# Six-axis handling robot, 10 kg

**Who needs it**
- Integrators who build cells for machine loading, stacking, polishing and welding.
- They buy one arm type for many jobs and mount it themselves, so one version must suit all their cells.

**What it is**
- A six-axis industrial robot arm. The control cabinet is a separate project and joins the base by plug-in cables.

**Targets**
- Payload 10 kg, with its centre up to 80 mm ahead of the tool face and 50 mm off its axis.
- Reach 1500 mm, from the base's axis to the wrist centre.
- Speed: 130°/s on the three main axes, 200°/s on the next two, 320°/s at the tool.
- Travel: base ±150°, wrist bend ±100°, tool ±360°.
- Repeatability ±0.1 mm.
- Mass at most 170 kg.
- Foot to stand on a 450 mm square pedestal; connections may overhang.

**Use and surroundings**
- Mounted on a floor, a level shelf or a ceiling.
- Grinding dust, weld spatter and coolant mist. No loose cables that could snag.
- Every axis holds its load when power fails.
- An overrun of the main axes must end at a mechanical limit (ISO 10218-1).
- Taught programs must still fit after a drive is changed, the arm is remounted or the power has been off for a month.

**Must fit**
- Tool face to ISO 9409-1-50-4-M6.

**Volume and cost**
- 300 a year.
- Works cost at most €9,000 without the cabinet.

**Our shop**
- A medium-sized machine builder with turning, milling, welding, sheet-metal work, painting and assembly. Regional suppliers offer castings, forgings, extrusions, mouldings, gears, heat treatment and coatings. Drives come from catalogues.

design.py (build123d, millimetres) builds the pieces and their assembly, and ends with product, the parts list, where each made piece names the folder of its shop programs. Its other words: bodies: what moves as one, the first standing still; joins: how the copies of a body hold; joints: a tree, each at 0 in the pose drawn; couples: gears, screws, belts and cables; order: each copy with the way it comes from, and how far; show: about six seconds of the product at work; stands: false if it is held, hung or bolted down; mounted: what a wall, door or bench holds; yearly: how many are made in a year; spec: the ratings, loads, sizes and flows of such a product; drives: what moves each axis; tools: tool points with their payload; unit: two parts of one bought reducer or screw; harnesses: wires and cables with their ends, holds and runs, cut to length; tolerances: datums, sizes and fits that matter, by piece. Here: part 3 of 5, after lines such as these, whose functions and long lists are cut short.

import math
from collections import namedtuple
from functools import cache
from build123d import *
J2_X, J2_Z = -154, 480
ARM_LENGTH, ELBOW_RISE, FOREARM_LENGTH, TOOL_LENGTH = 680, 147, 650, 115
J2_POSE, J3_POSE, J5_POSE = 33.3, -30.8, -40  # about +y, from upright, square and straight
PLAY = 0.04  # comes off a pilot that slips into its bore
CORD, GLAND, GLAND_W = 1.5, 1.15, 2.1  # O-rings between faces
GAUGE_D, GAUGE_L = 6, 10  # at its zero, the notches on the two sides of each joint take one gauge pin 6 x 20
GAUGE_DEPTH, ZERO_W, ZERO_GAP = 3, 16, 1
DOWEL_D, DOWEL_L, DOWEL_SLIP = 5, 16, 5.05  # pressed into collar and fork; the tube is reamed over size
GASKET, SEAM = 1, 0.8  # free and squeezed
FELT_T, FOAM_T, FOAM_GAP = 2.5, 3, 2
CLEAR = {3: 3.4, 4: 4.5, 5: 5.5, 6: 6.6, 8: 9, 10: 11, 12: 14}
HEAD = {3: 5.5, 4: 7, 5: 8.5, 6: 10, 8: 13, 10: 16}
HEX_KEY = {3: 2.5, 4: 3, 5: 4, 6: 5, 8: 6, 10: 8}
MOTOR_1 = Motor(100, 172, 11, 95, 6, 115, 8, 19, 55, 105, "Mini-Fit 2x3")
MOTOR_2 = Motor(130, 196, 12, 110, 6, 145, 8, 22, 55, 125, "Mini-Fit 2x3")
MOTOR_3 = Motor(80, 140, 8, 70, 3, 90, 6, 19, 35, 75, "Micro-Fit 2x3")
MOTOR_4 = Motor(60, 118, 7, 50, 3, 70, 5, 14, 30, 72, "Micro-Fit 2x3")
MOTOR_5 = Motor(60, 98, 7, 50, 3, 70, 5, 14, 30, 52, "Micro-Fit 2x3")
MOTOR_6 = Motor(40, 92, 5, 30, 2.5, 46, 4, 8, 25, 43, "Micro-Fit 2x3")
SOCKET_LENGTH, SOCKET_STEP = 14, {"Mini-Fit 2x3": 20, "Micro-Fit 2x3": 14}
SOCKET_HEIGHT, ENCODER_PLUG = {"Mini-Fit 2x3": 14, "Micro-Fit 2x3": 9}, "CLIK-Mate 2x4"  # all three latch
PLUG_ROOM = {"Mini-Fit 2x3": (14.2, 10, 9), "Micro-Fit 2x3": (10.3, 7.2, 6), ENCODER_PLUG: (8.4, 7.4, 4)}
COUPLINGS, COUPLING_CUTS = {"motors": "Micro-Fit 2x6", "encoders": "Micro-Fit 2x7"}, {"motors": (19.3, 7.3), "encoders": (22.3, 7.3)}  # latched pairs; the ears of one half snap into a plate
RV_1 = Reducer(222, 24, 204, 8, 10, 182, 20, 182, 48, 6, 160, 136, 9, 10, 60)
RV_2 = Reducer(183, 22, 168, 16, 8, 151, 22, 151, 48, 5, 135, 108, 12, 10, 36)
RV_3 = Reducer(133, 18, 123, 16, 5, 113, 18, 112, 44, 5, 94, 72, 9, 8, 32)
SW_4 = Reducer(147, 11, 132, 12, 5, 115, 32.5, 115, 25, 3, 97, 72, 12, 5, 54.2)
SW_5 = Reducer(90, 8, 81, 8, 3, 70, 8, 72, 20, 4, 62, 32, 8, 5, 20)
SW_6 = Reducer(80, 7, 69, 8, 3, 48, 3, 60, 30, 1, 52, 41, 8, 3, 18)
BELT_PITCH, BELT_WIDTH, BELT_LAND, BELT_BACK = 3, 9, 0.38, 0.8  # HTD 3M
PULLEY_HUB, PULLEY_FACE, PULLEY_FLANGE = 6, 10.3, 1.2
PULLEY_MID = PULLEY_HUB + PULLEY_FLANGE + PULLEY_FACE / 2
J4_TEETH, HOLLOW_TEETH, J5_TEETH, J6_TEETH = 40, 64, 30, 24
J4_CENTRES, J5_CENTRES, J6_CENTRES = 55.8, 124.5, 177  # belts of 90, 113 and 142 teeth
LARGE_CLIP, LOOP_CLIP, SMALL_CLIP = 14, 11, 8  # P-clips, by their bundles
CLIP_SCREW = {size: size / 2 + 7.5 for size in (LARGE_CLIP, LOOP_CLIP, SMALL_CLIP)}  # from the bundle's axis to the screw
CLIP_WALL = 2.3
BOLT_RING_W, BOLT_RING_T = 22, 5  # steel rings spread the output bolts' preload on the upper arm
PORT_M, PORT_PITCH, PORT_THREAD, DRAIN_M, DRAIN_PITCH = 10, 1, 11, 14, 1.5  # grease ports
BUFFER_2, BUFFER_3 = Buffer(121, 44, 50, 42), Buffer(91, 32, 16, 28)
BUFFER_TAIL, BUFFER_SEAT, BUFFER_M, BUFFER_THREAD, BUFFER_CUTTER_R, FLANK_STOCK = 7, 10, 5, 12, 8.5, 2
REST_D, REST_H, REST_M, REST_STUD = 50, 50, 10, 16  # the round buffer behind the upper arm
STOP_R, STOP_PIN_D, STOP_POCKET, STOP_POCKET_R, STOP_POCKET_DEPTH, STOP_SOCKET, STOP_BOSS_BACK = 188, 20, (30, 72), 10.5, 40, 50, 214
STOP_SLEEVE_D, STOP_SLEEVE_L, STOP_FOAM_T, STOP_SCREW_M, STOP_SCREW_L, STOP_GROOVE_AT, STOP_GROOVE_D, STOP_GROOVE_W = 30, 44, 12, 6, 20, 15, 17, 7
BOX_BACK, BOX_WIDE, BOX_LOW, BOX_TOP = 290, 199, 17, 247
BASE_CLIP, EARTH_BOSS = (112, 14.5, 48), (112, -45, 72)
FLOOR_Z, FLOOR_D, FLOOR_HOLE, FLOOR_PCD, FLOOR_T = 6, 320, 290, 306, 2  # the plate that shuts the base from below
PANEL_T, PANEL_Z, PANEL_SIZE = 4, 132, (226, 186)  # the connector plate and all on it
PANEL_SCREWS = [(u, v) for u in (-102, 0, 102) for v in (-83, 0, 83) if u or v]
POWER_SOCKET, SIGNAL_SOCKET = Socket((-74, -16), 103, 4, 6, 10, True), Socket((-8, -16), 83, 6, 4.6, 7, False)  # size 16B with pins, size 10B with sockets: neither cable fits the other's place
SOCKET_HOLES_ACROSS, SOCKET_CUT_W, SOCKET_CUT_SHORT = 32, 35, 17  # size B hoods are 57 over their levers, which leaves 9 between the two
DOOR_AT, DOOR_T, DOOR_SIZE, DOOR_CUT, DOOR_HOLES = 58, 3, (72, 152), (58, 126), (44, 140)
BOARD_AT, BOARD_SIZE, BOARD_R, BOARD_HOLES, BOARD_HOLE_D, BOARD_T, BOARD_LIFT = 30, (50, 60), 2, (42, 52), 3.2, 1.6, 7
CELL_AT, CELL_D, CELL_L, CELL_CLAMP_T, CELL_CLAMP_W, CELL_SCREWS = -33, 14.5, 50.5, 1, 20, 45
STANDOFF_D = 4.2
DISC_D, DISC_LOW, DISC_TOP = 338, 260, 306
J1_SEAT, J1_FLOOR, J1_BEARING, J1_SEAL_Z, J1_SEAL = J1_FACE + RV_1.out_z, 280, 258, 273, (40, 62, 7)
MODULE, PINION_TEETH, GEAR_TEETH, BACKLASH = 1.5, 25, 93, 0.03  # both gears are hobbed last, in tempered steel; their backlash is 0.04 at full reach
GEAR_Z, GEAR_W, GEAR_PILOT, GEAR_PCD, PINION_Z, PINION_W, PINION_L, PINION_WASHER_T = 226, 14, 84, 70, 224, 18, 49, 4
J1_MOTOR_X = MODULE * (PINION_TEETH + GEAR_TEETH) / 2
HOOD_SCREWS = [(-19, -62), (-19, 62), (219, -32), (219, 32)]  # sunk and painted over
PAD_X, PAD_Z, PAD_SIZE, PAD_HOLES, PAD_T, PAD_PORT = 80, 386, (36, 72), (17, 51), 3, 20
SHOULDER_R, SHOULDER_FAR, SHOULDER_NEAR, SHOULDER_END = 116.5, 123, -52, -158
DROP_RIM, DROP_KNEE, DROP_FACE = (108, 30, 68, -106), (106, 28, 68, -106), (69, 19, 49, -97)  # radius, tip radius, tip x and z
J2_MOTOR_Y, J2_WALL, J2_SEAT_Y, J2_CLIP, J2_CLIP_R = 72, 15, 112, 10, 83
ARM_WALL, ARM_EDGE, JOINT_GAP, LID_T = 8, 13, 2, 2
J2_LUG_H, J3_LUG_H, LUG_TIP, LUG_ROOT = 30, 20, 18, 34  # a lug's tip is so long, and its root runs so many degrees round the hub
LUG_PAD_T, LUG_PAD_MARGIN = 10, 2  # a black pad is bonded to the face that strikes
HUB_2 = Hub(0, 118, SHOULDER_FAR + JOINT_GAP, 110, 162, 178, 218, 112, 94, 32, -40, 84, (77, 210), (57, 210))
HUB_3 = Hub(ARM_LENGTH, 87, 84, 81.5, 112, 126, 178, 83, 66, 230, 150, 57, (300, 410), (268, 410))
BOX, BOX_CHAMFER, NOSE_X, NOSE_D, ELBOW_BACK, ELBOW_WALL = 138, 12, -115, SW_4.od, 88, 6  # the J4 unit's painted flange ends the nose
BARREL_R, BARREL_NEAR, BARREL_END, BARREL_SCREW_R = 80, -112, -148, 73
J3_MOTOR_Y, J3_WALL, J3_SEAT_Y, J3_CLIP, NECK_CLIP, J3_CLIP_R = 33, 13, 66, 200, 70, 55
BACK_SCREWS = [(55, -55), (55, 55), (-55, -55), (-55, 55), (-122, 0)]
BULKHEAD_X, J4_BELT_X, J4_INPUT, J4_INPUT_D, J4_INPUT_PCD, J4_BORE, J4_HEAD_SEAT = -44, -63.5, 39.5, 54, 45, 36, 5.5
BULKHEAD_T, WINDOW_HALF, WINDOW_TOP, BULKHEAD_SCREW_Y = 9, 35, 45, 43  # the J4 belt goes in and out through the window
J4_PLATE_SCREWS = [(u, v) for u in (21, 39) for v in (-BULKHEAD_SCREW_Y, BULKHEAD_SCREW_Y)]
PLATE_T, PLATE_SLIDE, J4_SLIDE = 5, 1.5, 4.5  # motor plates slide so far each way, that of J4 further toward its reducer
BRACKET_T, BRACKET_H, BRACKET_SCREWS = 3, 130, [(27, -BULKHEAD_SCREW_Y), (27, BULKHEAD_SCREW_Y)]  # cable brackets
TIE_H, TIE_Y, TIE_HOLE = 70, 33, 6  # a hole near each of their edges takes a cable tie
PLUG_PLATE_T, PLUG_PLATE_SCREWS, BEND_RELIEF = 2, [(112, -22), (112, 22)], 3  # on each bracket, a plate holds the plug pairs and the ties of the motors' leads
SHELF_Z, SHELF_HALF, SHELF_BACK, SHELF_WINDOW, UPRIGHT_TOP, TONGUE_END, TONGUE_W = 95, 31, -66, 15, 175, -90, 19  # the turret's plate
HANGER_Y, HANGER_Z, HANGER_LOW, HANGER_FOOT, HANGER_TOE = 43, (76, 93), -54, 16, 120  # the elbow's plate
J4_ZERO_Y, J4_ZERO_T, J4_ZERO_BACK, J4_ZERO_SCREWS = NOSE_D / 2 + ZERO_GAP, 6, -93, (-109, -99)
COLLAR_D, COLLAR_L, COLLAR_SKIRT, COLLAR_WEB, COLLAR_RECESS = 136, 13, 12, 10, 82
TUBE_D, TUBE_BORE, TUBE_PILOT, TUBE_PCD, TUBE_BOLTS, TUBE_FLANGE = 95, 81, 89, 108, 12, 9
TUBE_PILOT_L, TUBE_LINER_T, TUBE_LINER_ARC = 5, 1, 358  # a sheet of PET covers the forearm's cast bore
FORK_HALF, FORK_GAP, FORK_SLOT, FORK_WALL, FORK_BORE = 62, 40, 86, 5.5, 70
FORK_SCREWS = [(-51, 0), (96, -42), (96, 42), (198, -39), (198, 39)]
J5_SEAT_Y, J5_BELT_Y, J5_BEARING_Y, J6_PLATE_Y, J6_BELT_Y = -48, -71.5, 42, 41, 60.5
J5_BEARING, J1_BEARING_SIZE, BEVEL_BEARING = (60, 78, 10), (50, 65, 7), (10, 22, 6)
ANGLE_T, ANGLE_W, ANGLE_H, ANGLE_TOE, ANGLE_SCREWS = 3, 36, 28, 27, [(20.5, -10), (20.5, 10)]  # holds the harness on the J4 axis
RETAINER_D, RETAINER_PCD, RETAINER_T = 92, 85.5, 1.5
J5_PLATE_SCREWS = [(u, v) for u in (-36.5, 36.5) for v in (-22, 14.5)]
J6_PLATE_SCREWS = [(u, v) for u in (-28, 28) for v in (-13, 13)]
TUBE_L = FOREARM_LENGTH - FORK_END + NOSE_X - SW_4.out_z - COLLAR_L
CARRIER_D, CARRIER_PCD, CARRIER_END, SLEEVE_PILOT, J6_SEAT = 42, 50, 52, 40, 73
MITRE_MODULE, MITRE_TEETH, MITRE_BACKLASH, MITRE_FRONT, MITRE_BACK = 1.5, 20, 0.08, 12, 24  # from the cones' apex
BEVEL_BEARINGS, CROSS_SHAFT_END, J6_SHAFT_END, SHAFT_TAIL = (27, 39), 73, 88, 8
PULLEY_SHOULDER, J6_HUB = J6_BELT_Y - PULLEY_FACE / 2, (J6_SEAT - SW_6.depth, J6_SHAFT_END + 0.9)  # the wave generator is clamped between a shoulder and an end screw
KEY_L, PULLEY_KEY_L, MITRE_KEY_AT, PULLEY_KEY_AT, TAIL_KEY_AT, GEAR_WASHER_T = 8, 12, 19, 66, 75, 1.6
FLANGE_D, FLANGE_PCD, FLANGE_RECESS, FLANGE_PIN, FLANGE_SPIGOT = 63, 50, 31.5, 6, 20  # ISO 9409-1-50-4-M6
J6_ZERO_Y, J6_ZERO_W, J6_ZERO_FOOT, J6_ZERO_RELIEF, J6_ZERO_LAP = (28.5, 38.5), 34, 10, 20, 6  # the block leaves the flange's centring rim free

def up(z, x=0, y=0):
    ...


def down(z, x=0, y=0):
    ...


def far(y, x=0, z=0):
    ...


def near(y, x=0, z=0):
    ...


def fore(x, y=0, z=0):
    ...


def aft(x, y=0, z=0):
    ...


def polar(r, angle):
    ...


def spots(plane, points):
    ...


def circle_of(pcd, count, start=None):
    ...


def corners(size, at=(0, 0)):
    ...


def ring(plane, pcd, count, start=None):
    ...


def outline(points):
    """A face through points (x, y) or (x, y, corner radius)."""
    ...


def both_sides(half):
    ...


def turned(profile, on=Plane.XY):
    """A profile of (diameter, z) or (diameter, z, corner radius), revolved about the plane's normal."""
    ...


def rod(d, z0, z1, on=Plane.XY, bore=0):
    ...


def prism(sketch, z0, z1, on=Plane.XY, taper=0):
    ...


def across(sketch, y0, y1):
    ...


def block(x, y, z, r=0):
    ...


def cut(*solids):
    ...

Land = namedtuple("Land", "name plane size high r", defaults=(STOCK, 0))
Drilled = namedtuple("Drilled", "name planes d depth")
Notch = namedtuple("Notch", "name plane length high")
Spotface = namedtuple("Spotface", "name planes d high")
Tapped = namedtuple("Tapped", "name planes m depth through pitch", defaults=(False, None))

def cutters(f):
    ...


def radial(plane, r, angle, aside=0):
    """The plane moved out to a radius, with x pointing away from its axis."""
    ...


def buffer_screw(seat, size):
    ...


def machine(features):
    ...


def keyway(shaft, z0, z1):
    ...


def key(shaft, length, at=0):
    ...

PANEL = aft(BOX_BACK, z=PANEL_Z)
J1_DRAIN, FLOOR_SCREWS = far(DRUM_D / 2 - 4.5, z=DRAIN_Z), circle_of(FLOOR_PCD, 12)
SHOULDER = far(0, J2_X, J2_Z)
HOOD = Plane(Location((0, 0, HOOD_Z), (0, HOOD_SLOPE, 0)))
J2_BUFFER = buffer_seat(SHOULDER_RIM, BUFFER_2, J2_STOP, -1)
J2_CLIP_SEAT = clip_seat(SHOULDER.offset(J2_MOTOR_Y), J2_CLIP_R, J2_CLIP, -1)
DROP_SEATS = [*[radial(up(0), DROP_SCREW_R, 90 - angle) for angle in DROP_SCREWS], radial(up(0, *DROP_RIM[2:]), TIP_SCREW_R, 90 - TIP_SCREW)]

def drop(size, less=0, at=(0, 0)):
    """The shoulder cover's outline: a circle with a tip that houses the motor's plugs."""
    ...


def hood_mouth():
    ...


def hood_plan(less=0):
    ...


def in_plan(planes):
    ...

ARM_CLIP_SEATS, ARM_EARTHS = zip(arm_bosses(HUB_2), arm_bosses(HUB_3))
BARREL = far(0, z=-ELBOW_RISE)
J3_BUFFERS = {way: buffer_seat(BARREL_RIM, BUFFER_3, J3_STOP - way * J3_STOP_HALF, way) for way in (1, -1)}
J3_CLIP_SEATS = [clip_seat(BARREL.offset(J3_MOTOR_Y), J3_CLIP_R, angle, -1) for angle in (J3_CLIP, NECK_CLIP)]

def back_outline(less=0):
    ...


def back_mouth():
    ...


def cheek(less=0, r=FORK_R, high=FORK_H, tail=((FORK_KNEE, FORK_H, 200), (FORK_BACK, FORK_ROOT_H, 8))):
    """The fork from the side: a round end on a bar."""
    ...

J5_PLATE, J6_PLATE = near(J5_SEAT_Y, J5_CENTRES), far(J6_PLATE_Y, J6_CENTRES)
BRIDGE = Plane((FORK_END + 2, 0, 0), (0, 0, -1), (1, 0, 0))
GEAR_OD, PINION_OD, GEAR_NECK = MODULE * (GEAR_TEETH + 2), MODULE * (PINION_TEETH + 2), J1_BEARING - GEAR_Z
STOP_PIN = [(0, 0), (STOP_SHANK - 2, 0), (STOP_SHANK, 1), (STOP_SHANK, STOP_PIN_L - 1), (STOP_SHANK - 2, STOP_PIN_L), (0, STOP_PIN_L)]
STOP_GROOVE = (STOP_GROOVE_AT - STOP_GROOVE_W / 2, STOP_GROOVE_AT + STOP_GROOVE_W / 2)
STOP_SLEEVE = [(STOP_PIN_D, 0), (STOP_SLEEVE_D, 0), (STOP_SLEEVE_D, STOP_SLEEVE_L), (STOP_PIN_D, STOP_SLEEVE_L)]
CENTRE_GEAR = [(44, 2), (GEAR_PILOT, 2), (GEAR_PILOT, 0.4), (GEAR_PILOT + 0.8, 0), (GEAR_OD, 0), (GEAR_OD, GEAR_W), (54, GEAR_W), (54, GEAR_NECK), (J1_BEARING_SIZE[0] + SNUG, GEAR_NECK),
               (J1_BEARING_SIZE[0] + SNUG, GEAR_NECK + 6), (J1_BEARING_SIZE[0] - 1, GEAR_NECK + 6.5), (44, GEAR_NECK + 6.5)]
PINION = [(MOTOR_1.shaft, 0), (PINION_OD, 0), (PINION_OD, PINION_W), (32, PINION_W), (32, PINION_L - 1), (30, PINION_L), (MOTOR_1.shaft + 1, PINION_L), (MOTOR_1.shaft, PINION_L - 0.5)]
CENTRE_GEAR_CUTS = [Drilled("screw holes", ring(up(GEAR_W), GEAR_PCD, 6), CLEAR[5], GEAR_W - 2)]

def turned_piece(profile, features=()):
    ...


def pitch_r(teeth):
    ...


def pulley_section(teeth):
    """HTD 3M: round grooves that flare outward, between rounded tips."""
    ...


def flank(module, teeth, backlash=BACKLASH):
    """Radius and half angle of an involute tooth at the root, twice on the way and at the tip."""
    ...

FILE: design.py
def gear_outline(module, teeth):
    edges, side_of_tooth = [], flank(module, teeth)
    for k in range(teeth):
        rise, fall, after = ([polar(r, 360 * n / teeth + way * a) for r, a in side_of_tooth] for n, way in ((k, -1), (k, 1), (k + 1, -1)))
        edges += [Edge.make_line(*rise[:2]), Edge.make_three_point_arc(*rise[1:]), Edge.make_line(rise[3], fall[3]),
                  Edge.make_three_point_arc(*fall[:0:-1]), Edge.make_line(fall[1], fall[0]), Edge.make_line(fall[0], after[0])]
    return Face(Wire(edges))


def make_centre_gear():
    with BuildPart() as part:
        add(turned_piece([(d + 1 if d == GEAR_OD else d, z) for d, z in CENTRE_GEAR], CENTRE_GEAR_CUTS))
        extrude(up(-1) * gear_outline(MODULE, GEAR_TEETH), 60, (0, 0, 1), mode=Mode.INTERSECT)
    return part.part


def make_j1_pinion():
    with BuildPart() as part:
        add(turned([(d + 1 if d == PINION_OD else d, z) for d, z in PINION]))
        extrude(up(-1) * gear_outline(MODULE, PINION_TEETH), 60, (0, 0, 1), mode=Mode.INTERSECT)
        cut(keyway(MOTOR_1.shaft, 0, PINION_L))
    return part.part


SHIM = [(10.1, MITRE_BACK), (13.5, MITRE_BACK), (13.5, BEVEL_BEARINGS[0]), (10.1, BEVEL_BEARINGS[0])]  # faced to set the backlash
SPACER_L = BEVEL_BEARINGS[1] - BEVEL_BEARINGS[0] - BEVEL_BEARING[2]
SPACER = [(19, 0), (BEVEL_BEARING[1] - 0.1, 0), (BEVEL_BEARING[1] - 0.1, SPACER_L), (19, SPACER_L)]  # between the outer rings
PINION_WASHER = [(CLEAR[6], 0), (25, 0), (25, PINION_WASHER_T), (CLEAR[6], PINION_WASHER_T)]  # spans the pinion's bore


def make_pinion_washer():
    return turned_piece(PINION_WASHER)


def make_bearing_spacer():
    return turned_piece(SPACER)


def make_backlash_shim():
    return turned_piece(SHIM)


def buffer_holes(size):
    seat = [buffer_screw(up(BUFFER_SEAT), size)]
    return [Spotface("screw head", seat, HEAD[BUFFER_M] + 0.5, size.high - BUFFER_SEAT), Drilled("screw hole", seat, CLEAR[BUFFER_M], BUFFER_SEAT)]


def buffer_block(size):
    with BuildPart() as part:
        Box(size.length, size.thick, size.high, align=(Align.CENTER, Align.CENTER, Align.MIN))
        machine(buffer_holes(size))
    return part.part


def make_stop_pin():
    with BuildPart() as part:
        add(turned(STOP_PIN))
        cut(rod(STOP_PIN_D, *STOP_GROOVE, bore=STOP_GROOVE_D))
    return part.part


def make_stop_buffer():
    """It takes a touch at jogging speed, which leaves the pin straight."""
    return turned_piece(STOP_SLEEVE)


def make_stop_pin_seal():
    return plate(rectangle(STOP_POCKET, STOP_POCKET_R), STOP_FOAM_T, [(0, 0)], STOP_PIN_D - 1)


def make_j2_buffer():
    return buffer_block(BUFFER_2)


def make_j3_buffer():
    return buffer_block(BUFFER_3)


def lug_pad(high, buffer):
    with BuildPart() as part:
        with BuildSketch():
            Rectangle(high - 2 * LUG_PAD_MARGIN, buffer.high - 2 * LUG_PAD_MARGIN)
        extrude(amount=LUG_PAD_T)
    return part.part


def make_j2_lug_pad():
    return lug_pad(J2_LUG_H, BUFFER_2)


def make_j3_lug_pad():
    return lug_pad(J3_LUG_H, BUFFER_3)


# ================================================================ Zero blocks. Each is drawn in its link's frame, on the far side.
SKIRT_X, FLANGE_X, J6_RING_X = NOSE_X - SW_4.out_z + COLLAR_SKIRT, -J6_SEAT - SW_6.out_z, -J6_SEAT - SW_6.flange
J4_ZERO_BLOCK = ((SKIRT_X - GAUGE_L, J4_ZERO_BACK), (COLLAR_D / 2 + ZERO_GAP, J4_ZERO_Y + J4_ZERO_T), ((PLAY - ZERO_W) / 2, (ZERO_W - PLAY) / 2))
J4_ZERO_CUTS = [Land("step", near(J4_ZERO_Y, SKIRT_X + 25), (2 * ZERO_W, 50), (NOSE_D - COLLAR_D) / 2, 6.5),
                Notch("fork", radial(far(J4_ZERO_BLOCK[1][0]), GAUGE_L / 2 - SKIRT_X, -90), GAUGE_L, J4_ZERO_BLOCK[1][1] - J4_ZERO_BLOCK[1][0]),
                Drilled("screw holes", [far(J4_ZERO_Y + J4_ZERO_T, x) for x in J4_ZERO_SCREWS], CLEAR[4], J4_ZERO_T)]
J6_ZERO_BLOCK = ((FLANGE_X - J6_ZERO_LAP, J6_RING_X), J6_ZERO_Y, (-J6_ZERO_W / 2, J6_ZERO_W / 2))
J6_CASE_SCREWS = sorted(ring(fore(J6_RING_X), SW_6.pcd, SW_6.bolts), key=lambda seat: -round(seat.origin.Y))
J6_ZERO_SCREWS = [seat.offset(J6_ZERO_FOOT) for seat in J6_CASE_SCREWS[:2]]
J6_ZERO_CUTS = [Land("relief over the nose", near(FLANGE_D / 2 + ZERO_GAP, sum(J6_ZERO_BLOCK[0]) / 2), (J6_ZERO_RELIEF, 44), 4, 6.5),
                Notch("fork", radial(near(J6_ZERO_Y[1]), J6_ZERO_LAP - GAUGE_D / 2 - 0.5 - FLANGE_X, 90), GAUGE_L, 6),
                *[Land("side of the finger", fore(J6_RING_X - J6_ZERO_FOOT, sum(J6_ZERO_Y) / 2, way * ZERO_W), (ZERO_W, 24), 19, 6.5) for way in (-1, 1)],
                Drilled("close holes of two case screws", J6_ZERO_SCREWS, SW_6.m + 0.2, J6_ZERO_FOOT)]


def zero_block(blank, features):
    with BuildPart() as part:
        add(block(*blank))
        machine(features)
    return part.part


def make_j4_zero_block():
    return zero_block(J4_ZERO_BLOCK, J4_ZERO_CUTS)


def make_j6_zero_block():
    return zero_block(J6_ZERO_BLOCK, J6_ZERO_CUTS)

# ================================================================ Sheet pieces and gaskets
def plate(shape, thickness, holes=(), d=0, openings=(), features=()):
    with BuildPart() as part:
        with BuildSketch():
            add(shape)
            for opening in openings:
                add(opening, mode=Mode.SUBTRACT)
            if holes:
                with Locations(*holes):
                    Circle(d / 2, mode=Mode.SUBTRACT)
        extrude(amount=thickness)
        if features:
            machine(features)
    return part.part


def rectangle(size, r, at=(0, 0)):
    return Pos(*at) * outline(both_sides([(-size[0] / 2, size[1] / 2, r), (size[0] / 2, size[1] / 2, r)]))


def disc(d, at=(0, 0)):
    return Pos(*at) * Face(Wire.make_circle(d / 2))


def gasket(outside, inside, screws, m):
    with BuildSketch() as rim:
        add(outside)
        add(inside, mode=Mode.SUBTRACT)
        with Locations(*screws):
            Circle(CLEAR[m] / 2 + 2.5)
    return plate(rim.sketch, GASKET, screws, CLEAR[m])


def make_hood_gasket():
    return gasket(hood_plan(0.5), hood_mouth(), HOOD_SCREWS, 4)


def make_shoulder_gasket():
    return gasket(drop(DROP_RIM, 0.5), drop(DROP_RIM, 7), in_plan(DROP_SEATS), 5)


def make_elbow_gasket():
    return gasket(disc(2 * BARREL_R - 1), disc(2 * BARREL_R - 12), circle_of(2 * BARREL_SCREW_R, 4, 0), 5)


def make_rear_gasket():
    return gasket(back_outline(1), back_mouth(), BACK_SCREWS, 4)


def make_fork_gasket():
    return gasket(cheek(0.3), cheek(5), FORK_SCREWS, 4)


def lid_holes(hub):
    return circle_of(hub.mouth + hub.crown_r, 6)


def make_shoulder_lid_gasket():
    return gasket(disc(2 * HUB_2.crown_r - 2), disc(2 * HUB_2.mouth), lid_holes(HUB_2), 4)


def make_elbow_lid_gasket():
    return gasket(disc(2 * HUB_3.crown_r - 2), disc(2 * HUB_3.mouth), lid_holes(HUB_3), 4)


def make_panel_gasket():
    return gasket(rectangle(PANEL_SIZE, 6), rectangle((186, 148), 8), PANEL_SCREWS, 5)


def make_door_gasket():
    return gasket(rectangle(DOOR_SIZE, 5), rectangle(DOOR_CUT, 3), corners(DOOR_HOLES), 4)


def make_service_gasket():
    return gasket(rectangle(PAD_SIZE, 3), disc(PAD_PORT), corners(PAD_HOLES), 4)


def make_floor_gasket():
    return gasket(disc(FLOOR_D), disc(FLOOR_HOLE + 2), FLOOR_SCREWS, 4)


def make_floor_plate():
    return plate(disc(FLOOR_D), FLOOR_T, FLOOR_SCREWS, CLEAR[4])


# Greased felt rings shut the running gaps
def make_j1_dust_ring():
    return plate(disc(DISC_D - 3), FELT_T, openings=[disc(DISC_D - 19)])


def make_j2_dust_ring():
    return plate(disc(2 * SHOULDER_R - 1), FELT_T, openings=[disc(2 * HUB_2.ring + 2)])


def make_j3_dust_ring():
    return plate(disc(2 * HUB_3.r - 1), FELT_T, openings=[disc(2 * HUB_3.ring + 2)])


def make_tube_liner():
    with BuildPart() as part:
        with BuildSketch(Plane.XZ), Locations(((TUBE_BORE - TUBE_LINER_T) / 2, TUBE_L / 2)):
            Rectangle(TUBE_LINER_T, TUBE_L - 2 * TUBE_PILOT_L)
        revolve(axis=Axis.Z, revolution_arc=TUBE_LINER_ARC)
    return part.part


def make_cell_pad():
    return plate(rectangle((CELL_L + 2, 2 * CELL_D - 1), 2), FOAM_T)


def make_shoulder_lid():
    return plate(disc(2 * HUB_2.crown_r - 1), LID_T, lid_holes(HUB_2), CLEAR[4])


def make_elbow_lid():
    return plate(disc(2 * HUB_3.crown_r - 1), LID_T, lid_holes(HUB_3), CLEAR[4])


def make_service_plate():
    return plate(rectangle(PAD_SIZE, 3), PAD_T, corners(PAD_HOLES), CLEAR[4])


def make_bearing_retainer():
    return plate(disc(RETAINER_D), RETAINER_T, circle_of(RETAINER_PCD, 4), CLEAR[3], [disc(J5_BEARING[1] - 4)])


def bolt_ring(unit):
    return plate(disc(unit.out_pcd + BOLT_RING_W), BOLT_RING_T, circle_of(unit.out_pcd, unit.out_bolts), CLEAR[unit.out_m], [disc(unit.out_pcd - BOLT_RING_W)])


def make_j2_bolt_ring():
    return bolt_ring(RV_2)


def make_j3_bolt_ring():
    return bolt_ring(RV_3)


PANEL_SOCKETS = (POWER_SOCKET, SIGNAL_SOCKET)
SOCKET_SCREWS = [p for socket in PANEL_SOCKETS for p in corners((SOCKET_HOLES_ACROSS, socket.holes), socket.at)]
PANEL_CUTS = [Tapped("socket and door screws", spots(up(PANEL_T), SOCKET_SCREWS + corners(DOOR_HOLES, (DOOR_AT, 0))), 4, PANEL_T, True)]
CELL_CLAMP_HOLES = [(0, CELL_AT + way * CELL_SCREWS / 2) for way in (-1, 1)]
DOOR_CUTS = [Tapped("cell clamp screws", spots(up(DOOR_T), CELL_CLAMP_HOLES), 3, DOOR_T, True),
             Drilled("standoffs", spots(up(DOOR_T), corners(BOARD_HOLES, (0, BOARD_AT))), STANDOFF_D, DOOR_T)]


def make_connector_plate():
    openings = [*[rectangle((SOCKET_CUT_W, socket.holes - SOCKET_CUT_SHORT), 2, socket.at) for socket in PANEL_SOCKETS], rectangle(DOOR_CUT, 3, (DOOR_AT, 0))]
    return plate(rectangle(PANEL_SIZE, 6), PANEL_T, PANEL_SCREWS, CLEAR[5], openings, PANEL_CUTS)


def make_battery_door():
    return plate(rectangle(DOOR_SIZE, 5), DOOR_T, corners(DOOR_HOLES), CLEAR[4], features=DOOR_CUTS)


def make_battery_board():
    return plate(rectangle(BOARD_SIZE, BOARD_R), BOARD_T, corners(BOARD_HOLES), BOARD_HOLE_D)


def motor_plate_cuts(motor):
    return [Tapped("motor screws", ring(up(PLATE_T), motor.pcd, 4), motor.m, PLATE_T, True)]


def motor_plate(shape, motor, screws, slide, slacken=PLATE_SLIDE):
    """The slots let the motor slide to tension its belt."""
    with BuildSketch() as slots:
        with Locations(*screws), Locations(polar((PLATE_SLIDE - slacken) / 2, slide)):
            SlotCenterToCenter(PLATE_SLIDE + slacken, CLEAR[4], rotation=slide)
    return plate(shape, PLATE_T, openings=[slots.sketch, disc(motor.pilot + 0.3)], features=motor_plate_cuts(motor))


def make_j4_motor_plate():
    return motor_plate(outline(both_sides([(-31, 31, 4), (4, 31, 2), (4, 50, 8), (47, 50, 4), (47, 36, 3), (33, 30, 3)])), MOTOR_4, J4_PLATE_SCREWS, 0, J4_SLIDE)


def make_j5_motor_plate():
    half = [(31, 30.5, 3), (31, 22, 1), (41.5, 22, 4), (41.5, -30.5, 4)]
    return motor_plate(outline(half + [(-u, v, r) for u, v, r in half[::-1]]), MOTOR_5, J5_PLATE_SCREWS, 90)


def make_j6_motor_plate():
    return motor_plate(rectangle((68, 41), 5, (0, -0.5)), MOTOR_6, J6_PLATE_SCREWS, 90)


BRACKET_X, BRACKET_TOE, BRACKET_LEGS = LARGE_CLIP / 2 + CLIP_WALL, 35, (WINDOW_HALF, BULKHEAD_SCREW_Y + 7)


def bracket_blank(toe):
    """The bracket's outline (height, across), with its two legs running down to toe."""
    inner, outer = BRACKET_LEGS
    return outline(both_sides([(26, inner, 10), (toe, inner), (toe, outer), (30, outer, 10), (BRACKET_H + 9, 23, 4)]))


def make_cable_bracket():
    t = BRACKET_T
    with BuildPart() as part:
        add(across(outline([(BRACKET_X, 0, 2 * t), (BRACKET_TOE, 0), (BRACKET_TOE, t), (BRACKET_X + t, t, t), (BRACKET_X + t, 2 * BRACKET_H), (BRACKET_X, 2 * BRACKET_H)]), -60, 60))
        add(prism(bracket_blank(-1), 0, 50, aft(0)), mode=Mode.INTERSECT)
        machine([*BRACKET_CUTS, Drilled("foot screws", spots(up(t), BRACKET_SCREWS), CLEAR[5], t)])
    return part.part


BRACKET_CLIPS = {size: Plane((BRACKET_X, way * CLIP_SCREW[size], BRACKET_H), (0, way, 0), (-1, 0, 0)) for size, way in ((LARGE_CLIP, 1), (SMALL_CLIP, -1))}
BRACKET_CUTS = [Drilled("clip screws", list(BRACKET_CLIPS.values()), CLEAR[5], BRACKET_T),
                Drilled("cable ties", [fore(BRACKET_X, way * (TIE_Y - TIE_HOLE), TIE_H) for way in (-1, 1)], TIE_HOLE, BRACKET_T),
                Drilled("plug plate screws", spots(fore(BRACKET_X), PLUG_PLATE_SCREWS), CLEAR[5], BRACKET_T)]

# The plug plates are drawn in their bracket's frame. A tie goes through a hole and round the edge beside it.
EAR_FACE, EAR_FOOT, TIE_REACH = fore(BRACKET_X - PLUG_PLATE_T), SHELF_Z + 3 * PLUG_PLATE_T, 8
EAR = [(EAR_FOOT, SHELF_HALF), (114, SHELF_HALF), (134, 58, 4), (160, 58, 4), (160, 36, 4), (130, 36), (120, 25), (120, SHELF_WINDOW, 3), (EAR_FOOT, SHELF_WINDOW)]
EAR_TIES, UPRIGHT_TIE, TONGUE_TIE = [(150, -44), (150, 44)], (UPRIGHT_TOP - 10, 14), (TONGUE_END + 8, -18)
TUB_PLUGS = {(pair, kind): (x, y) for pair, x in (("elbow", -32), ("wrist", -48)) for kind, y in (("motors", -14.5), ("encoders", 14.5))}
ELBOW_PLATE_FACE, HANGER_TOP = fore(BRACKET_X + BRACKET_T + PLUG_PLATE_T), BRACKET_X + BRACKET_T - 2 * PLUG_PLATE_T
ELBOW_PLUGS, HANGER_TIES = {"motors": (110, 50.5), "encoders": (110, 40)}, [(z, HANGER_LOW + HANGER_FOOT / 2) for z in (88, 104)]


def pierced(shape, screws=(), ties=(), openings=()):
    with BuildSketch() as sketch:
        add(shape)
        add([*[disc(CLEAR[5], at) for at in screws], *[disc(TIE_HOLE, at) for at in ties], *openings], mode=Mode.SUBTRACT)
    return sketch.sketch


def plate_ears():
    """(height, across): they lie on the bracket, and carry the ties of J1's leads and of the bundle that goes on."""
    return [pierced(outline([(z, way * y, *r) for z, y, *r in EAR]), PLUG_PLATE_SCREWS, EAR_TIES) for way in (-1, 1)]


def plate_shelf(front, back):
    """In plan, with a window round the J1 bundle and a tongue for the tie of J2's leads."""
    edge, root = TONGUE_W - SHELF_HALF, SHELF_BACK + 2 * PLUG_PLATE_T
    shape = outline([(front, -SHELF_HALF), (front, SHELF_HALF), (back, SHELF_HALF), (back, edge + BEND_RELIEF), (root, edge + BEND_RELIEF), (root, edge), (TONGUE_END, edge, 4), (TONGUE_END, -SHELF_HALF, 4)])
    plugs = [rectangle(COUPLING_CUTS[kind][::-1], 0.3, at) for (_, kind), at in TUB_PLUGS.items()]
    return pierced(shape, ties=[TONGUE_TIE], openings=[rectangle((4 * SHELF_WINDOW, 2 * SHELF_WINDOW), 10, (SHELF_WINDOW, 0)), *plugs])


def plate_upright():
    """(height, across): the arm's harness is tied to it."""
    edge = TONGUE_W + BEND_RELIEF - SHELF_HALF
    return pierced(outline([(EAR_FOOT, edge), (UPRIGHT_TOP, edge, 4), (UPRIGHT_TOP, SHELF_HALF, 4), (EAR_FOOT, SHELF_HALF)]), ties=[UPRIGHT_TIE])


def fold(u, v, way_u, way_v):
    """The section of a plug plate's square bend, from its outer corner."""
    t = PLUG_PLATE_T
    return outline([(u + way_u * a, v + way_v * b, *r) for a, b, *r in ((0, 0, 2 * t), (3 * t, 0), (3 * t, t), (t, t, t), (t, 3 * t), (0, 3 * t))])


def make_turret_plug_plate():
    t = PLUG_PLATE_T
    with BuildPart() as part:
        add(prism(plate_shelf(BRACKET_X - 2 * t, SHELF_BACK + t), SHELF_Z, SHELF_Z + t))
        add([across(fold(BRACKET_X, SHELF_Z, -1, 1), way * SHELF_WINDOW, way * SHELF_HALF) for way in (-1, 1)])
        add(across(fold(SHELF_BACK - t, SHELF_Z, 1, 1), TONGUE_W + BEND_RELIEF - SHELF_HALF, SHELF_HALF))
        add([prism(ear, 0, -t, EAR_FACE) for ear in plate_ears()])
        add(prism(plate_upright(), 0, t, fore(SHELF_BACK)))
    return part.part


def plate_top(end):
    """(height, across): it lies on the bracket, and holds the plug pairs beside it."""
    (low, high), root = HANGER_Z, HANGER_Y - 2 * PLUG_PLATE_T
    shape = outline([(104, -29, 3), (124, -29, 3), (124, 57, 2), (high + BEND_RELIEF, 57, 2), (high + BEND_RELIEF, root), (high, root), (high, end), (low, end), (low, 26, 4), (104, 14)])
    return pierced(shape, PLUG_PLATE_SCREWS, openings=[rectangle(COUPLING_CUTS[kind], 0.3, at) for kind, at in ELBOW_PLUGS.items()])


def plate_hanger():
    """It hangs beside the J4 motor, and carries the ties of J4's leads and of the leads to the pairs."""
    (low, high), instep = HANGER_Z, HANGER_LOW + HANGER_FOOT
    return pierced(outline([(low, HANGER_TOP), (low, HANGER_LOW, 4), (HANGER_TOE, HANGER_LOW, 4), (HANGER_TOE, instep, 4), (high, instep, 6), (high, HANGER_TOP)]), ties=HANGER_TIES)


def make_elbow_plug_plate():
    t = PLUG_PLATE_T
    with BuildPart() as part:
        add(prism(plate_top(HANGER_Y - t), 0, t, ELBOW_PLATE_FACE))
        add(prism(fold(ELBOW_PLATE_FACE.origin.X, HANGER_Y + t, -1, -1), *HANGER_Z))
        add(prism(plate_hanger(), 0, t, far(HANGER_Y)))
    return part.part


ANGLE_X, ANGLE_TOP = SMALL_CLIP / 2 + CLIP_WALL, ANGLE_H + 8
ANGLE_CLIP = Plane((ANGLE_X, CLIP_SCREW[SMALL_CLIP], ANGLE_H), (0, 1, 0), (-1, 0, 0))
ANGLE_CUTS = [Drilled("clip screw", [ANGLE_CLIP], CLEAR[5], ANGLE_T)]


def make_clip_angle():
    t, top = ANGLE_T, ANGLE_TOP
    with BuildPart() as part:
        add(across(outline([(ANGLE_X, 0, 2 * t), (ANGLE_TOE, 0), (ANGLE_TOE, t), (ANGLE_X + t, t, t), (ANGLE_X + t, top), (ANGLE_X, top)]), -ANGLE_W / 2, ANGLE_W / 2))
        machine([*ANGLE_CUTS, Drilled("foot screws", spots(up(t), ANGLE_SCREWS), CLEAR[4], t)])
    return part.part


CELL_CLAMP_HALF, CELL_CLAMP_H, CELL_CLAMP_TOE = CELL_D + 0.3, CELL_D + FOAM_GAP, CELL_SCREWS / 2 + 5
CELL_TAB_AT, CELL_TAB_W, CELL_TAB_LOW = CELL_L / 2 + 0.4, 6, 8  # the tabs stand between the cells, before their wrapped rims and clear of the poles


def make_cell_clamp():
    t, w = CELL_CLAMP_T, CELL_CLAMP_HALF
    hat = outline(both_sides([(CELL_CLAMP_H, w, t), (0, w, 2 * t), (0, CELL_CLAMP_TOE), (t, CELL_CLAMP_TOE), (t, w + t, t), (CELL_CLAMP_H + t, w + t, 2 * t)]))
    tabs = outline(both_sides([(CELL_CLAMP_H, CELL_TAB_AT, t), (CELL_TAB_LOW, CELL_TAB_AT), (CELL_TAB_LOW, CELL_TAB_AT + t), (CELL_CLAMP_H + t, CELL_TAB_AT + t, 2 * t)]))
    with BuildPart() as part:
        add(prism(hat, -CELL_CLAMP_W / 2, CELL_CLAMP_W / 2, aft(0)))
        add(prism(tabs, -CELL_TAB_W / 2, CELL_TAB_W / 2, far(0)))
        with Locations((0, -CELL_SCREWS / 2), (0, CELL_SCREWS / 2)):
            Hole(CLEAR[3] / 2)
    return part.part


# ================================================================ Bought units and standard parts
O_RING, O_RING_GROOVE = 2, 2.7  # cord on a pilot, and the width of its groove, which is 1.6 deep


def slip(pilot):
    return pilot - PLAY * (2 if pilot > 100 else 1)


def o_ring_groove(d, z):
    return rod(d + 1, z - O_RING_GROOVE / 2, z + O_RING_GROOVE / 2, bore=d - 1.6 * O_RING)


def make_o_ring(pilot):
    with BuildPart() as part:
        Torus((pilot - 1.6 * O_RING + O_RING) / 2, O_RING / 2)
    return part.part


def make_face_ring(bore):
    with BuildPart() as part:
        Torus((bore + CORD) / 2, CORD / 2)
    return part.part


def motor_sockets(motor, way):
    """The mouths of a motor's power and encoder sockets: they stand on its +x side and look toward -y, or +y if way is -1."""
    x = (motor.frame + SOCKET_HEIGHT[motor.plug]) / 2
    return [Plane((x, -way * SOCKET_LENGTH / 2, -motor.sockets - k * SOCKET_STEP[motor.plug]), (0, 0, 1), (0, -way, 0)) for k in range(2)]


@cache
def make_servo_case(motor, way=1):
    """z = 0 is the flange's face."""
    cap, high = 0.2 * motor.length, SOCKET_HEIGHT[motor.plug]
    with BuildPart() as part:
        with BuildSketch():
            RectangleRounded(motor.frame, motor.frame, motor.frame / 16)
        extrude(amount=cap - motor.length)
        reach = motor.pcd / 2 - HEAD[motor.m] / 2 - 1
        cut(*[Rot(0, 0, a) * block((reach, motor.frame), (-30, 30), (-motor.length, -motor.flange)) for a in (45, 135, 225, 315)])
        add(turned([(0, -motor.length), (0.76 * motor.frame, -motor.length, 3), (0.8 * motor.frame, cap - motor.length), (0, cap - motor.length)]))  # encoder
        add(turned([(0, 0), (slip(motor.pilot), 0), (slip(motor.pilot), motor.pilot_h - 0.5), (motor.pilot - 1, motor.pilot_h), (0, motor.pilot_h)]))
        for mouth, plug in zip(motor_sockets(motor, way), (motor.plug, ENCODER_PLUG)):
            with Locations((mouth.origin.X, 0, mouth.origin.Z)):
                Box(high, SOCKET_LENGTH, SOCKET_STEP[motor.plug] - 1)
            with Locations(mouth):
                Box(*PLUG_ROOM[plug], align=(Align.CENTER, Align.CENTER, Align.MAX), mode=Mode.SUBTRACT)
        cut(rod(motor.shaft + 5.1, cap - motor.length, motor.pilot_h), rod(motor.frame / 2 + 1, -0.55 * motor.length - 1, -motor.flange - 4))
        machine([Drilled("flange holes", ring(up(0), motor.pcd, 4), CLEAR[motor.m], motor.flange)])
    return part.part


def shaft_thread(motor):
    return [Tapped("end screw", [up(motor.shaft_l)], 6, 16)] if motor.frame >= 80 else []


@cache
def make_servo_rotor(motor):
    with BuildPart() as part:
        add(rod(motor.shaft + 5, 1 - 0.8 * motor.length, motor.pilot_h + 1))
        add(rod(motor.frame / 2, -0.55 * motor.length, -motor.flange - 5))
        add(turned([(0, 0), (motor.shaft, 0), (motor.shaft, motor.shaft_l - 0.5), (motor.shaft - 1, motor.shaft_l), (0, motor.shaft_l)]))
        add(key(motor.shaft, motor.shaft_l - motor.pilot_h - 6, (motor.shaft_l + motor.pilot_h + 2) / 2))
        if shaft_thread(motor):
            machine(shaft_thread(motor))
    return part.part


def make_reducer_case(unit):
    """z = 0 is the back of the flange; the output looks up."""
    top, pilot, nose = unit.out_z - unit.proud, slip(unit.pilot), slip(unit.nose)
    with BuildPart() as part:
        add(turned([(unit.hole, -unit.depth), (pilot - 1.2, -unit.depth), (pilot, 0.6 - unit.depth), (pilot, 0), (unit.od, 0), (unit.od, unit.flange - 0.6), (unit.od - 1.2, unit.flange),
                    (nose, unit.flange), (nose, top - 0.6), (nose - 1.2, top), (unit.out_d + 0.1, top), (unit.out_d + 0.1, 2), (unit.hole, 2)]))
        machine([Drilled("case bolts", ring(up(unit.flange), unit.pcd, unit.bolts), CLEAR[unit.m], unit.flange)])
        if unit in (RV_1, RV_2, RV_3):
            cut(o_ring_groove(unit.pilot, -6))
        if unit is SW_4:
            machine([Spotface("screw heads", ring(up(J4_HEAD_SEAT), unit.pcd, unit.bolts), HEAD[unit.m] + 1, unit.flange - J4_HEAD_SEAT)])
    return part.part


def output_threads(unit, start=None):
    return [Tapped("output bolts", ring(up(unit.out_z), unit.out_pcd, unit.out_bolts, start), unit.out_m, max(2 * unit.out_m, 10))]


def make_reducer_output(unit, bore=0):
    with BuildPart() as part:
        add(turned([(bore, 2.1), (slip(unit.out_d), 2.1), (slip(unit.out_d), unit.out_z - 0.4), (unit.out_d - 0.8, unit.out_z), (bore, unit.out_z)]))
        machine(output_threads(unit))
        if unit is SW_6:
            cut(rod(FLANGE_SPIGOT, unit.out_z - 4, unit.out_z))
    return part.part


J1_INPUT_TOP = J1_SEAT - GEAR_Z - 2
J1_INPUT_CUTS = [Tapped("centre gear", ring(down(J1_INPUT_TOP), GEAR_PCD, 6), 5, 11, True)]
J4_INPUT_CUTS = [Tapped("pulley", ring(down(-J4_INPUT), J4_INPUT_PCD, 6), 4, 9)]
J5_INPUT_END = J5_BELT_Y - PULLEY_MID - J5_SEAT_Y + SW_5.flange


def make_j1_input():
    return turned_piece([(44, J1_INPUT_TOP), (GEAR_PILOT, J1_INPUT_TOP), (GEAR_PILOT, J1_INPUT_TOP + 11), (RV_1.hole - 0.1, J1_INPUT_TOP + 11), (RV_1.hole - 0.1, 1.9), (44, 1.9)], J1_INPUT_CUTS)


def input_gear_end(unit, seat, motor_face):
    return seat + unit.out_z - motor_face - 9


def make_input_gear(unit, motor, end):
    """Sold with the cycloidal reducer, bored for the motor's shaft."""
    with BuildPart() as part:
        add(rod(unit.hole - 0.1, motor.pilot_h + 1, motor.shaft_l + 7))
        extrude(up(motor.shaft_l) * gear_outline(1.25, 14), end - motor.shaft_l, (0, 0, 1))
        cut(rod(motor.shaft, 0, motor.shaft_l + 1), keyway(motor.shaft, 0, motor.shaft_l + 1), rod(CLEAR[6], 0, end))
    return part.part


def make_j4_input():
    return turned_piece([(J4_BORE, -J4_INPUT), (J4_INPUT_D, -J4_INPUT), (J4_INPUT_D, 1.9), (J4_BORE, 1.9)], J4_INPUT_CUTS)


def make_j5_input():
    with BuildPart() as part:
        add([rod(SW_5.hole - 0.1, -SW_5.depth, 1.9), rod(10, J5_INPUT_END, 0)])
        add(key(10, PULLEY_KEY_L, J5_INPUT_END + PULLEY_KEY_L / 2 + 1))
    return part.part


def make_j6_input():
    with BuildPart() as part:
        add(rod(SW_6.hole - 0.1, -SW_6.depth, J6_SHAFT_END - J6_SEAT + 0.9, bore=SHAFT_TAIL))
        cut(keyway(SHAFT_TAIL, -10, 20))
    return part.part


def make_j6_output():
    with BuildPart() as part:
        add(make_reducer_output(SW_6))
        cut(rod(SW_6.hole, 0, J6_HUB[1] - J6_SEAT + GEAR_WASHER_T + 5))
    return part.part


def pulley_cuts(bore):
    """A key carries the torque. One set screw bears on it, and one on the shaft, a quarter turn on."""
    return [Tapped("set screws", [toward(bore / 2 + 5.5, z=PULLEY_HUB / 2) for toward in (aft, far)], 3, 6, True)]


@cache
def make_pulley(teeth, bore, flanged=True):
    """The driven pulleys have no flanges, so that a slack belt slides off them."""
    od, low = 2 * (pitch_r(teeth) - BELT_LAND), PULLEY_HUB + PULLEY_FLANGE
    with BuildPart() as part:
        add(prism(pulley_section(teeth), low, low + PULLEY_FACE))
        add(rod(bore + 11, 0, low))
        if flanged:
            add([rod(od + 4, PULLEY_HUB, low), rod(od + 4, low + PULLEY_FACE, low + PULLEY_FACE + PULLEY_FLANGE)])
        cut(rod(bore, 0, 30), *cutters(pulley_cuts(bore)[0]), keyway(bore, 0, 30))
    return part.part


def belt_run(driven, driver, centres):
    """Slant and length of the straight runs, and how far along the belt its first tooth lies."""
    slant = math.asin((pitch_r(driven) - pitch_r(driver)) / centres)
    return slant, centres * math.cos(slant), (math.pi / 2 - slant) * pitch_r(driven) % BELT_PITCH


def motor_pulley_turn(driven, driver, centres):
    slant, run, first = belt_run(driven, driver, centres)
    return math.degrees(math.pi / 2 - slant - (first - run) % BELT_PITCH / pitch_r(driver))


def make_belt(driven, driver, centres):
    """Round the driven pulley at the origin and the motor's at x = centres."""
    r1, r2 = pitch_r(driven), pitch_r(driver)
    slant, run, first = belt_run(driven, driver, centres)
    small, large = r2 * (math.pi - 2 * slant), r1 * (math.pi + 2 * slant)
    length = 2 * run + small + large

    def at(s, h):
        s %= length
        if s < run + small:
            angle, x, r, back = math.pi / 2 - slant - max(s - run, 0) / r2, centres, r2, max(run - s, 0)
        else:
            angle, x, r, back = slant - math.pi / 2 - max(s - length + large, 0) / r1, 0, r1, max(length - large - s, 0)
        return x + (r + h) * math.cos(angle) - back * math.sin(angle), (r + h) * math.sin(angle) + back * math.cos(angle), -BELT_WIDTH / 2
    inside, middles = [], [first + k * BELT_PITCH for k in range(round(length / BELT_PITCH))]
    for s, following in zip(middles, middles[1:] + middles[:1]):
        inside += [Edge.make_three_point_arc(at(s - 0.9, -BELT_LAND), at(s, -BELT_LAND - 1.15), at(s + 0.9, -BELT_LAND)),
                   Edge.make_line(at(s + 0.9, -BELT_LAND), at(following - 0.9, -BELT_LAND))]
    back = [at(s, BELT_BACK) for s in (0, run, run + small / 2, run + small, length - large, length - large / 2, 0)]
    outside = [Edge.make_line(*back[:2]), Edge.make_three_point_arc(*back[1:4]), Edge.make_line(*back[3:5]), Edge.make_three_point_arc(*back[4:])]
    return Solid.extrude(Face(Wire(outside), [Wire(inside)]), (0, 0, BELT_WIDTH))


def make_mitre_gear():
    """The cones' apex is the origin."""
    r, virtual = MITRE_MODULE * MITRE_TEETH / 2, MITRE_TEETH * math.sqrt(2)
    toe, dedendum = 0.7, 1.25 * MITRE_MODULE / math.sqrt(2)
    heel = Plane((0, 0, 2 * r), (1, 0, -1), (1, 0, 1))
    half = [polar(radius, a) for radius, a in flank(MITRE_MODULE, virtual, MITRE_BACKLASH)]
    half[0] = (half[0][0] - 0.6, half[0][1])

    def section(size):
        a, b = ([heel.from_local_coords((u, way * v, 0)) * size for u, v in half] for way in (1, -1))
        return Wire([Edge.make_line(*a[:2]), Edge.make_three_point_arc(*a[1:]), Edge.make_line(a[3], b[3]), Edge.make_three_point_arc(*b[:0:-1]), Edge.make_line(b[1], b[0]), Edge.make_line(b[0], a[0])])
    tooth = Solid.make_loft([section(0.995), section(toe + 0.005)])
    with BuildPart() as part:
        add(turned([(10, MITRE_FRONT), (17.5, MITRE_FRONT), (2 * toe * (r - dedendum), toe * (r + dedendum)), (2 * (r - dedendum), r + dedendum), (22, 2 * r - 11), (22, MITRE_BACK), (10, MITRE_BACK)]))
        with PolarLocations(0, MITRE_TEETH):
            add(tooth)
        cut(keyway(10, 0, MITRE_BACK))
    return part.part


def make_bearing_ring(size, inner):
    bore, od, width = size
    race = bore + 0.32 * (od - bore)
    return rod(race, 0, width, bore=bore) if inner else rod(od, 0, width, bore=race + 0.1)


def make_lip_seal(bore, od, width):
    return turned([(od - 1, 0), (od, 1), (od, width), (od - 4, width), (od - 4, 2.5), (bore + 5, 2.5), (bore + 5, width - 0.5), (bore + 3, width - 0.5), (bore - 0.4, 0.7 * width), (bore + 3, 0)])


def make_circlip():
    """DIN 472, 22 x 1."""
    with BuildPart() as part:
        add(rod(23, 0, 1, bore=18.4))
        cut(block((0, 15), (-2.5, 2.5), (0, 1)))
    return part.part


@cache
def make_screw(standard, m, length):
    tip = [(0, -length), (0.78 * m, -length), (m, 0.11 * m - length)]
    head = {"ISO4762": [(m, 0), (HEAD[m], 0), (HEAD[m], 0.9 * m), (HEAD[m] - 0.2 * m, m), (0, m)],
            "ISO7380": [(m, 0), (1.9 * m, 0), (1.9 * m, 0.1 * m), (1.2 * m, 0.55 * m, 0.4 * m), (0, 0.55 * m)],
            "ISO10642": [(m, -0.62 * m), (2.24 * m, 0), (0, 0)], "ISO4026": [(m, 0), (0, 0)]}[standard]
    with BuildPart() as part:
        add(turned(tip + head))
        with BuildSketch(up(head[-1][1])):
            RegularPolygon(HEX_KEY[m] / 2 if standard == "ISO4762" else 0.28 * m, 6, major_radius=False)
        extrude(amount=-0.4 * m, mode=Mode.SUBTRACT)
    return part.part


def screw_plug(m, length, collar, hex_key):
    with BuildPart() as part:
        add([rod(m, -length, 0), *([rod(collar, 0, 3)] if collar else [])])
        with BuildSketch(up(3 if collar else 0)):
            RegularPolygon(hex_key / 2, 6, major_radius=False)
        extrude(amount=-hex_key, mode=Mode.SUBTRACT)
    return part.part


def make_grease_plug():
    """DIN 908."""
    return screw_plug(PORT_M, 8, 14, 5)


def make_drain_plug():
    """DIN 908."""
    return screw_plug(DRAIN_M, 12, 19, 6)


def make_flush_plug():
    """DIN 906."""
    return screw_plug(PORT_M, 8, 0, 5)


def make_dowel():
    return turned([(0, 0), (DOWEL_D - 1, 0), (DOWEL_D, 0.5), (DOWEL_D, DOWEL_L - 0.5), (DOWEL_D - 1, DOWEL_L), (0, DOWEL_L)])


def make_lock_nut():
    """ISO 7040, M5."""
    with BuildPart() as part:
        with BuildSketch():
            RegularPolygon(4, 6, major_radius=False)
        extrude(amount=4.7)
        add(turned([(0, 4.7), (7.5, 4.7), (6.4, 6.2), (0, 6.2)]))
        cut(rod(5, 0, 6.2))
    return part.part


def make_rest_buffer():
    return turned([(0, -REST_STUD), (REST_M, -REST_STUD), (REST_M, 0), (REST_D, 0), (REST_D, REST_H, 4), (0, REST_H)])


CLIP_LEGS = 1.8


def clip_middle(size):
    return Vector(-CLIP_SCREW[size], 0, size / 2 + CLIP_WALL)


def make_p_clip(size):
    """Its screw stands at the origin; the bundle runs along y."""
    middle = clip_middle(size)
    with BuildPart() as part:
        add(prism(outline(both_sides([(middle.X, 5.9), (5.5, 5.9, 4)])), 0, CLIP_LEGS))
        add(rod(size + 2 * CLIP_WALL - 0.1, -6, 6, far(0, middle.X, middle.Z)))
        cut(rod(size, -6, 6, far(0, middle.X, middle.Z)), rod(5.3, 0, CLIP_LEGS))
    return part.part


SOCKET_FLANGE, SOCKET_BACK = 4, -16


def socket_pins(socket):
    return [(socket.pitch * (i - (socket.columns - 1) / 2), 6.5 * (j - (socket.rows - 1) / 2)) for j in range(socket.rows) for i in range(socket.columns)]


def make_panel_socket(socket):
    length, pins = socket.holes, spots(up(0), socket_pins(socket))
    with BuildPart() as part:
        extrude(rectangle((44, length + 11), 4), SOCKET_FLANGE, (0, 0, 1))
        extrude(rectangle((43, length - 10), 4), 28, (0, 0, 1))
        cut(prism(rectangle((37, length - 16), 2), 10, 28), *[rod(CLEAR[4], 0, SOCKET_FLANGE, p) for p in spots(up(0), corners((SOCKET_HOLES_ACROSS, length)))])
        add(prism(rectangle((33, length - 23), 2), SOCKET_BACK, 14 if socket.male else 26))
        add([rod(1.6, 14, 24 if socket.male else 26, p) for p in pins], mode=Mode.ADD if socket.male else Mode.SUBTRACT)
        add([rod(6, 19, 25, plane) for y in (19.5 - length / 2, length / 2 - 19.5) for plane in (aft(0, y, 16), fore(0, y, 16))])  # pegs for the hood's levers
    return part.part


# ================================================================ Places
TURRET = Location()
ARM = Location((J2_X, 0, J2_Z), (0, J2_POSE, 0))
ELBOW = ARM * Location((0, 0, ARM_LENGTH), (0, J3_POSE, 0)) * Pos(0, 0, ELBOW_RISE)
FORK = ELBOW * Pos(-FOREARM_LENGTH, 0, 0)
WRIST = FORK * Rot(0, J5_POSE, 0)

def on(link, plane, lift=0):
    return link * plane.location * Pos(0, 0, lift)


def each(link, planes, lift=0):
    return [on(link, plane, lift) for plane in planes]


REDUCER_AT = {1: on(TURRET, down(J1_SEAT)), 2: on(TURRET, SHOULDER, J2_SEAT_Y), 3: on(ELBOW, BARREL, J3_SEAT_Y),
              4: on(ELBOW, fore(NOSE_X)), 5: on(FORK, far(J5_SEAT_Y - SW_5.flange)), 6: on(WRIST, fore(-J6_SEAT))}
MOTOR_AT = {1: on(TURRET, down(J1_FLOOR, J1_MOTOR_X)) * Rot(0, 0, 270), 2: on(TURRET, SHOULDER, J2_MOTOR_Y) * Rot(0, 0, 180), 3: on(ELBOW, BARREL, J3_MOTOR_Y) * Rot(0, 0, 90),
            4: on(ELBOW, fore(BULKHEAD_X + PLATE_T, z=-J4_CENTRES)), 5: on(FORK, J5_PLATE), 6: on(FORK, J6_PLATE)}
MOTORS = {1: MOTOR_1, 2: MOTOR_2, 3: MOTOR_3, 4: MOTOR_4, 5: MOTOR_5, 6: MOTOR_6}
BELTS = {4: (HOLLOW_TEETH, J4_TEETH, J4_CENTRES), 5: (J5_TEETH, J5_TEETH, J5_CENTRES), 6: (J6_TEETH, J6_TEETH, J6_CENTRES)}
BELT_AT = {4: on(ELBOW, Plane((J4_BELT_X, 0, 0), (0, 0, -1), (-1, 0, 0))), 5: on(FORK, Plane((0, J5_BELT_Y, 0), (1, 0, 0), (0, -1, 0))),
           6: on(FORK, Plane((0, J6_BELT_Y, 0), (1, 0, 0), (0, 1, 0)))}
MOTOR_PULLEY_AT = {n: BELT_AT[n] * Location((belt[2], 0, -PULLEY_MID), (0, 0, motor_pulley_turn(*belt))) for n, belt in BELTS.items()}
DRIVEN_PULLEY_AT = {n: on(BELT_AT[n], down(PULLEY_MID)) for n in (5, 6)}
ROTOR_AT = {n: Location(MOTOR_AT[n].position, MOTOR_PULLEY_AT[n].orientation) for n in BELTS}
CROSS_AT, J6_SHAFT_AT = on(FORK, Plane((0, 0, 0), (1, 0, 0), (0, 1, 0))), on(WRIST, fore(0)) * Rot(0, 0, J5_POSE + 180 / MITRE_TEETH)
BEVELS = (CROSS_AT, J6_SHAFT_AT)
COLLAR_AT = REDUCER_AT[4] * Pos(0, 0, SW_4.out_z)
HOLLOW_AT = on(REDUCER_AT[4], down(-J4_INPUT))
FLANGE_AT = REDUCER_AT[6] * Pos(0, 0, SW_6.out_z)
PANEL_AT, DOOR_PLACE = on(TURRET, PANEL, SEAM), on(TURRET, fore(BOX_BACK + 2 * SEAM + PANEL_T + DOOR_T, z=PANEL_Z + DOOR_AT))
BOARD_PLACE = DOOR_PLACE * Pos(0, BOARD_AT, DOOR_T + BOARD_LIFT)
CELLS_AT = [on(DOOR_PLACE, aft(-CELL_L / 2, CELL_AT + way * (CELL_D / 2 + 0.05), DOOR_T + FOAM_GAP + CELL_D / 2)) for way in (-1, 1)]
HOOD_AT, BACK_AT = on(TURRET, HOOD, SEAM), on(ELBOW, aft(ELBOW_BACK), SEAM)
DROP_AT, BARREL_AT = Location((J2_X, SHOULDER_NEAR - SEAM, J2_Z), (90, 0, 0)), ELBOW * Location((0, BARREL_NEAR - SEAM, -ELBOW_RISE), (90, 0, 0))
CHEEKS_AT = [FORK * Location((0, -way * (FORK_HALF + SEAM), 0), (90 * way, 0, 0)) for way in (1, -1)]
LIDS_AT = [on(ARM, far(hub.crown, z=hub.at), SEAM) for hub in (HUB_2, HUB_3)]
UNDER = Pos(0, 0, -(SEAM + GASKET) / 2)  # a gasket, from its cover
BRACKETS_AT = [on(TURRET, up(J1_FLOOR)), on(ELBOW, aft(BULKHEAD_X))]
CLIPS_AT = {LARGE_CLIP: [Plane(BASE_CLIP, (0, 1, 0), (0, 0, -1)).location, on(BRACKETS_AT[0], BRACKET_CLIPS[LARGE_CLIP])],
            LOOP_CLIP: [on(TURRET, J2_CLIP_SEAT), *each(ARM, ARM_CLIP_SEATS), *each(ELBOW, J3_CLIP_SEATS)],
            SMALL_CLIP: [on(BRACKETS_AT[1], BRACKET_CLIPS[SMALL_CLIP]), on(on(FORK, BRIDGE), ANGLE_CLIP)]}
CLIP_NUTS_AT = [on(CLIPS_AT[LARGE_CLIP][1], down(-BRACKET_T)), on(CLIPS_AT[SMALL_CLIP][0], down(-BRACKET_T)), on(CLIPS_AT[SMALL_CLIP][1], down(-ANGLE_T))]
PLUG_PLATE_SCREWS_AT = [each(BRACKETS_AT[0], spots(EAR_FACE, PLUG_PLATE_SCREWS)), each(BRACKETS_AT[1], spots(aft(ELBOW_PLATE_FACE.origin.X), PLUG_PLATE_SCREWS))]
PLATE_NUTS_AT = [on(screw, down(-PLUG_PLATE_T - BRACKET_T)) for pair in PLUG_PLATE_SCREWS_AT for screw in pair]
BUFFERS_AT = {BUFFER_2: [on(TURRET, J2_BUFFER)], BUFFER_3: each(ELBOW, J3_BUFFERS.values())}
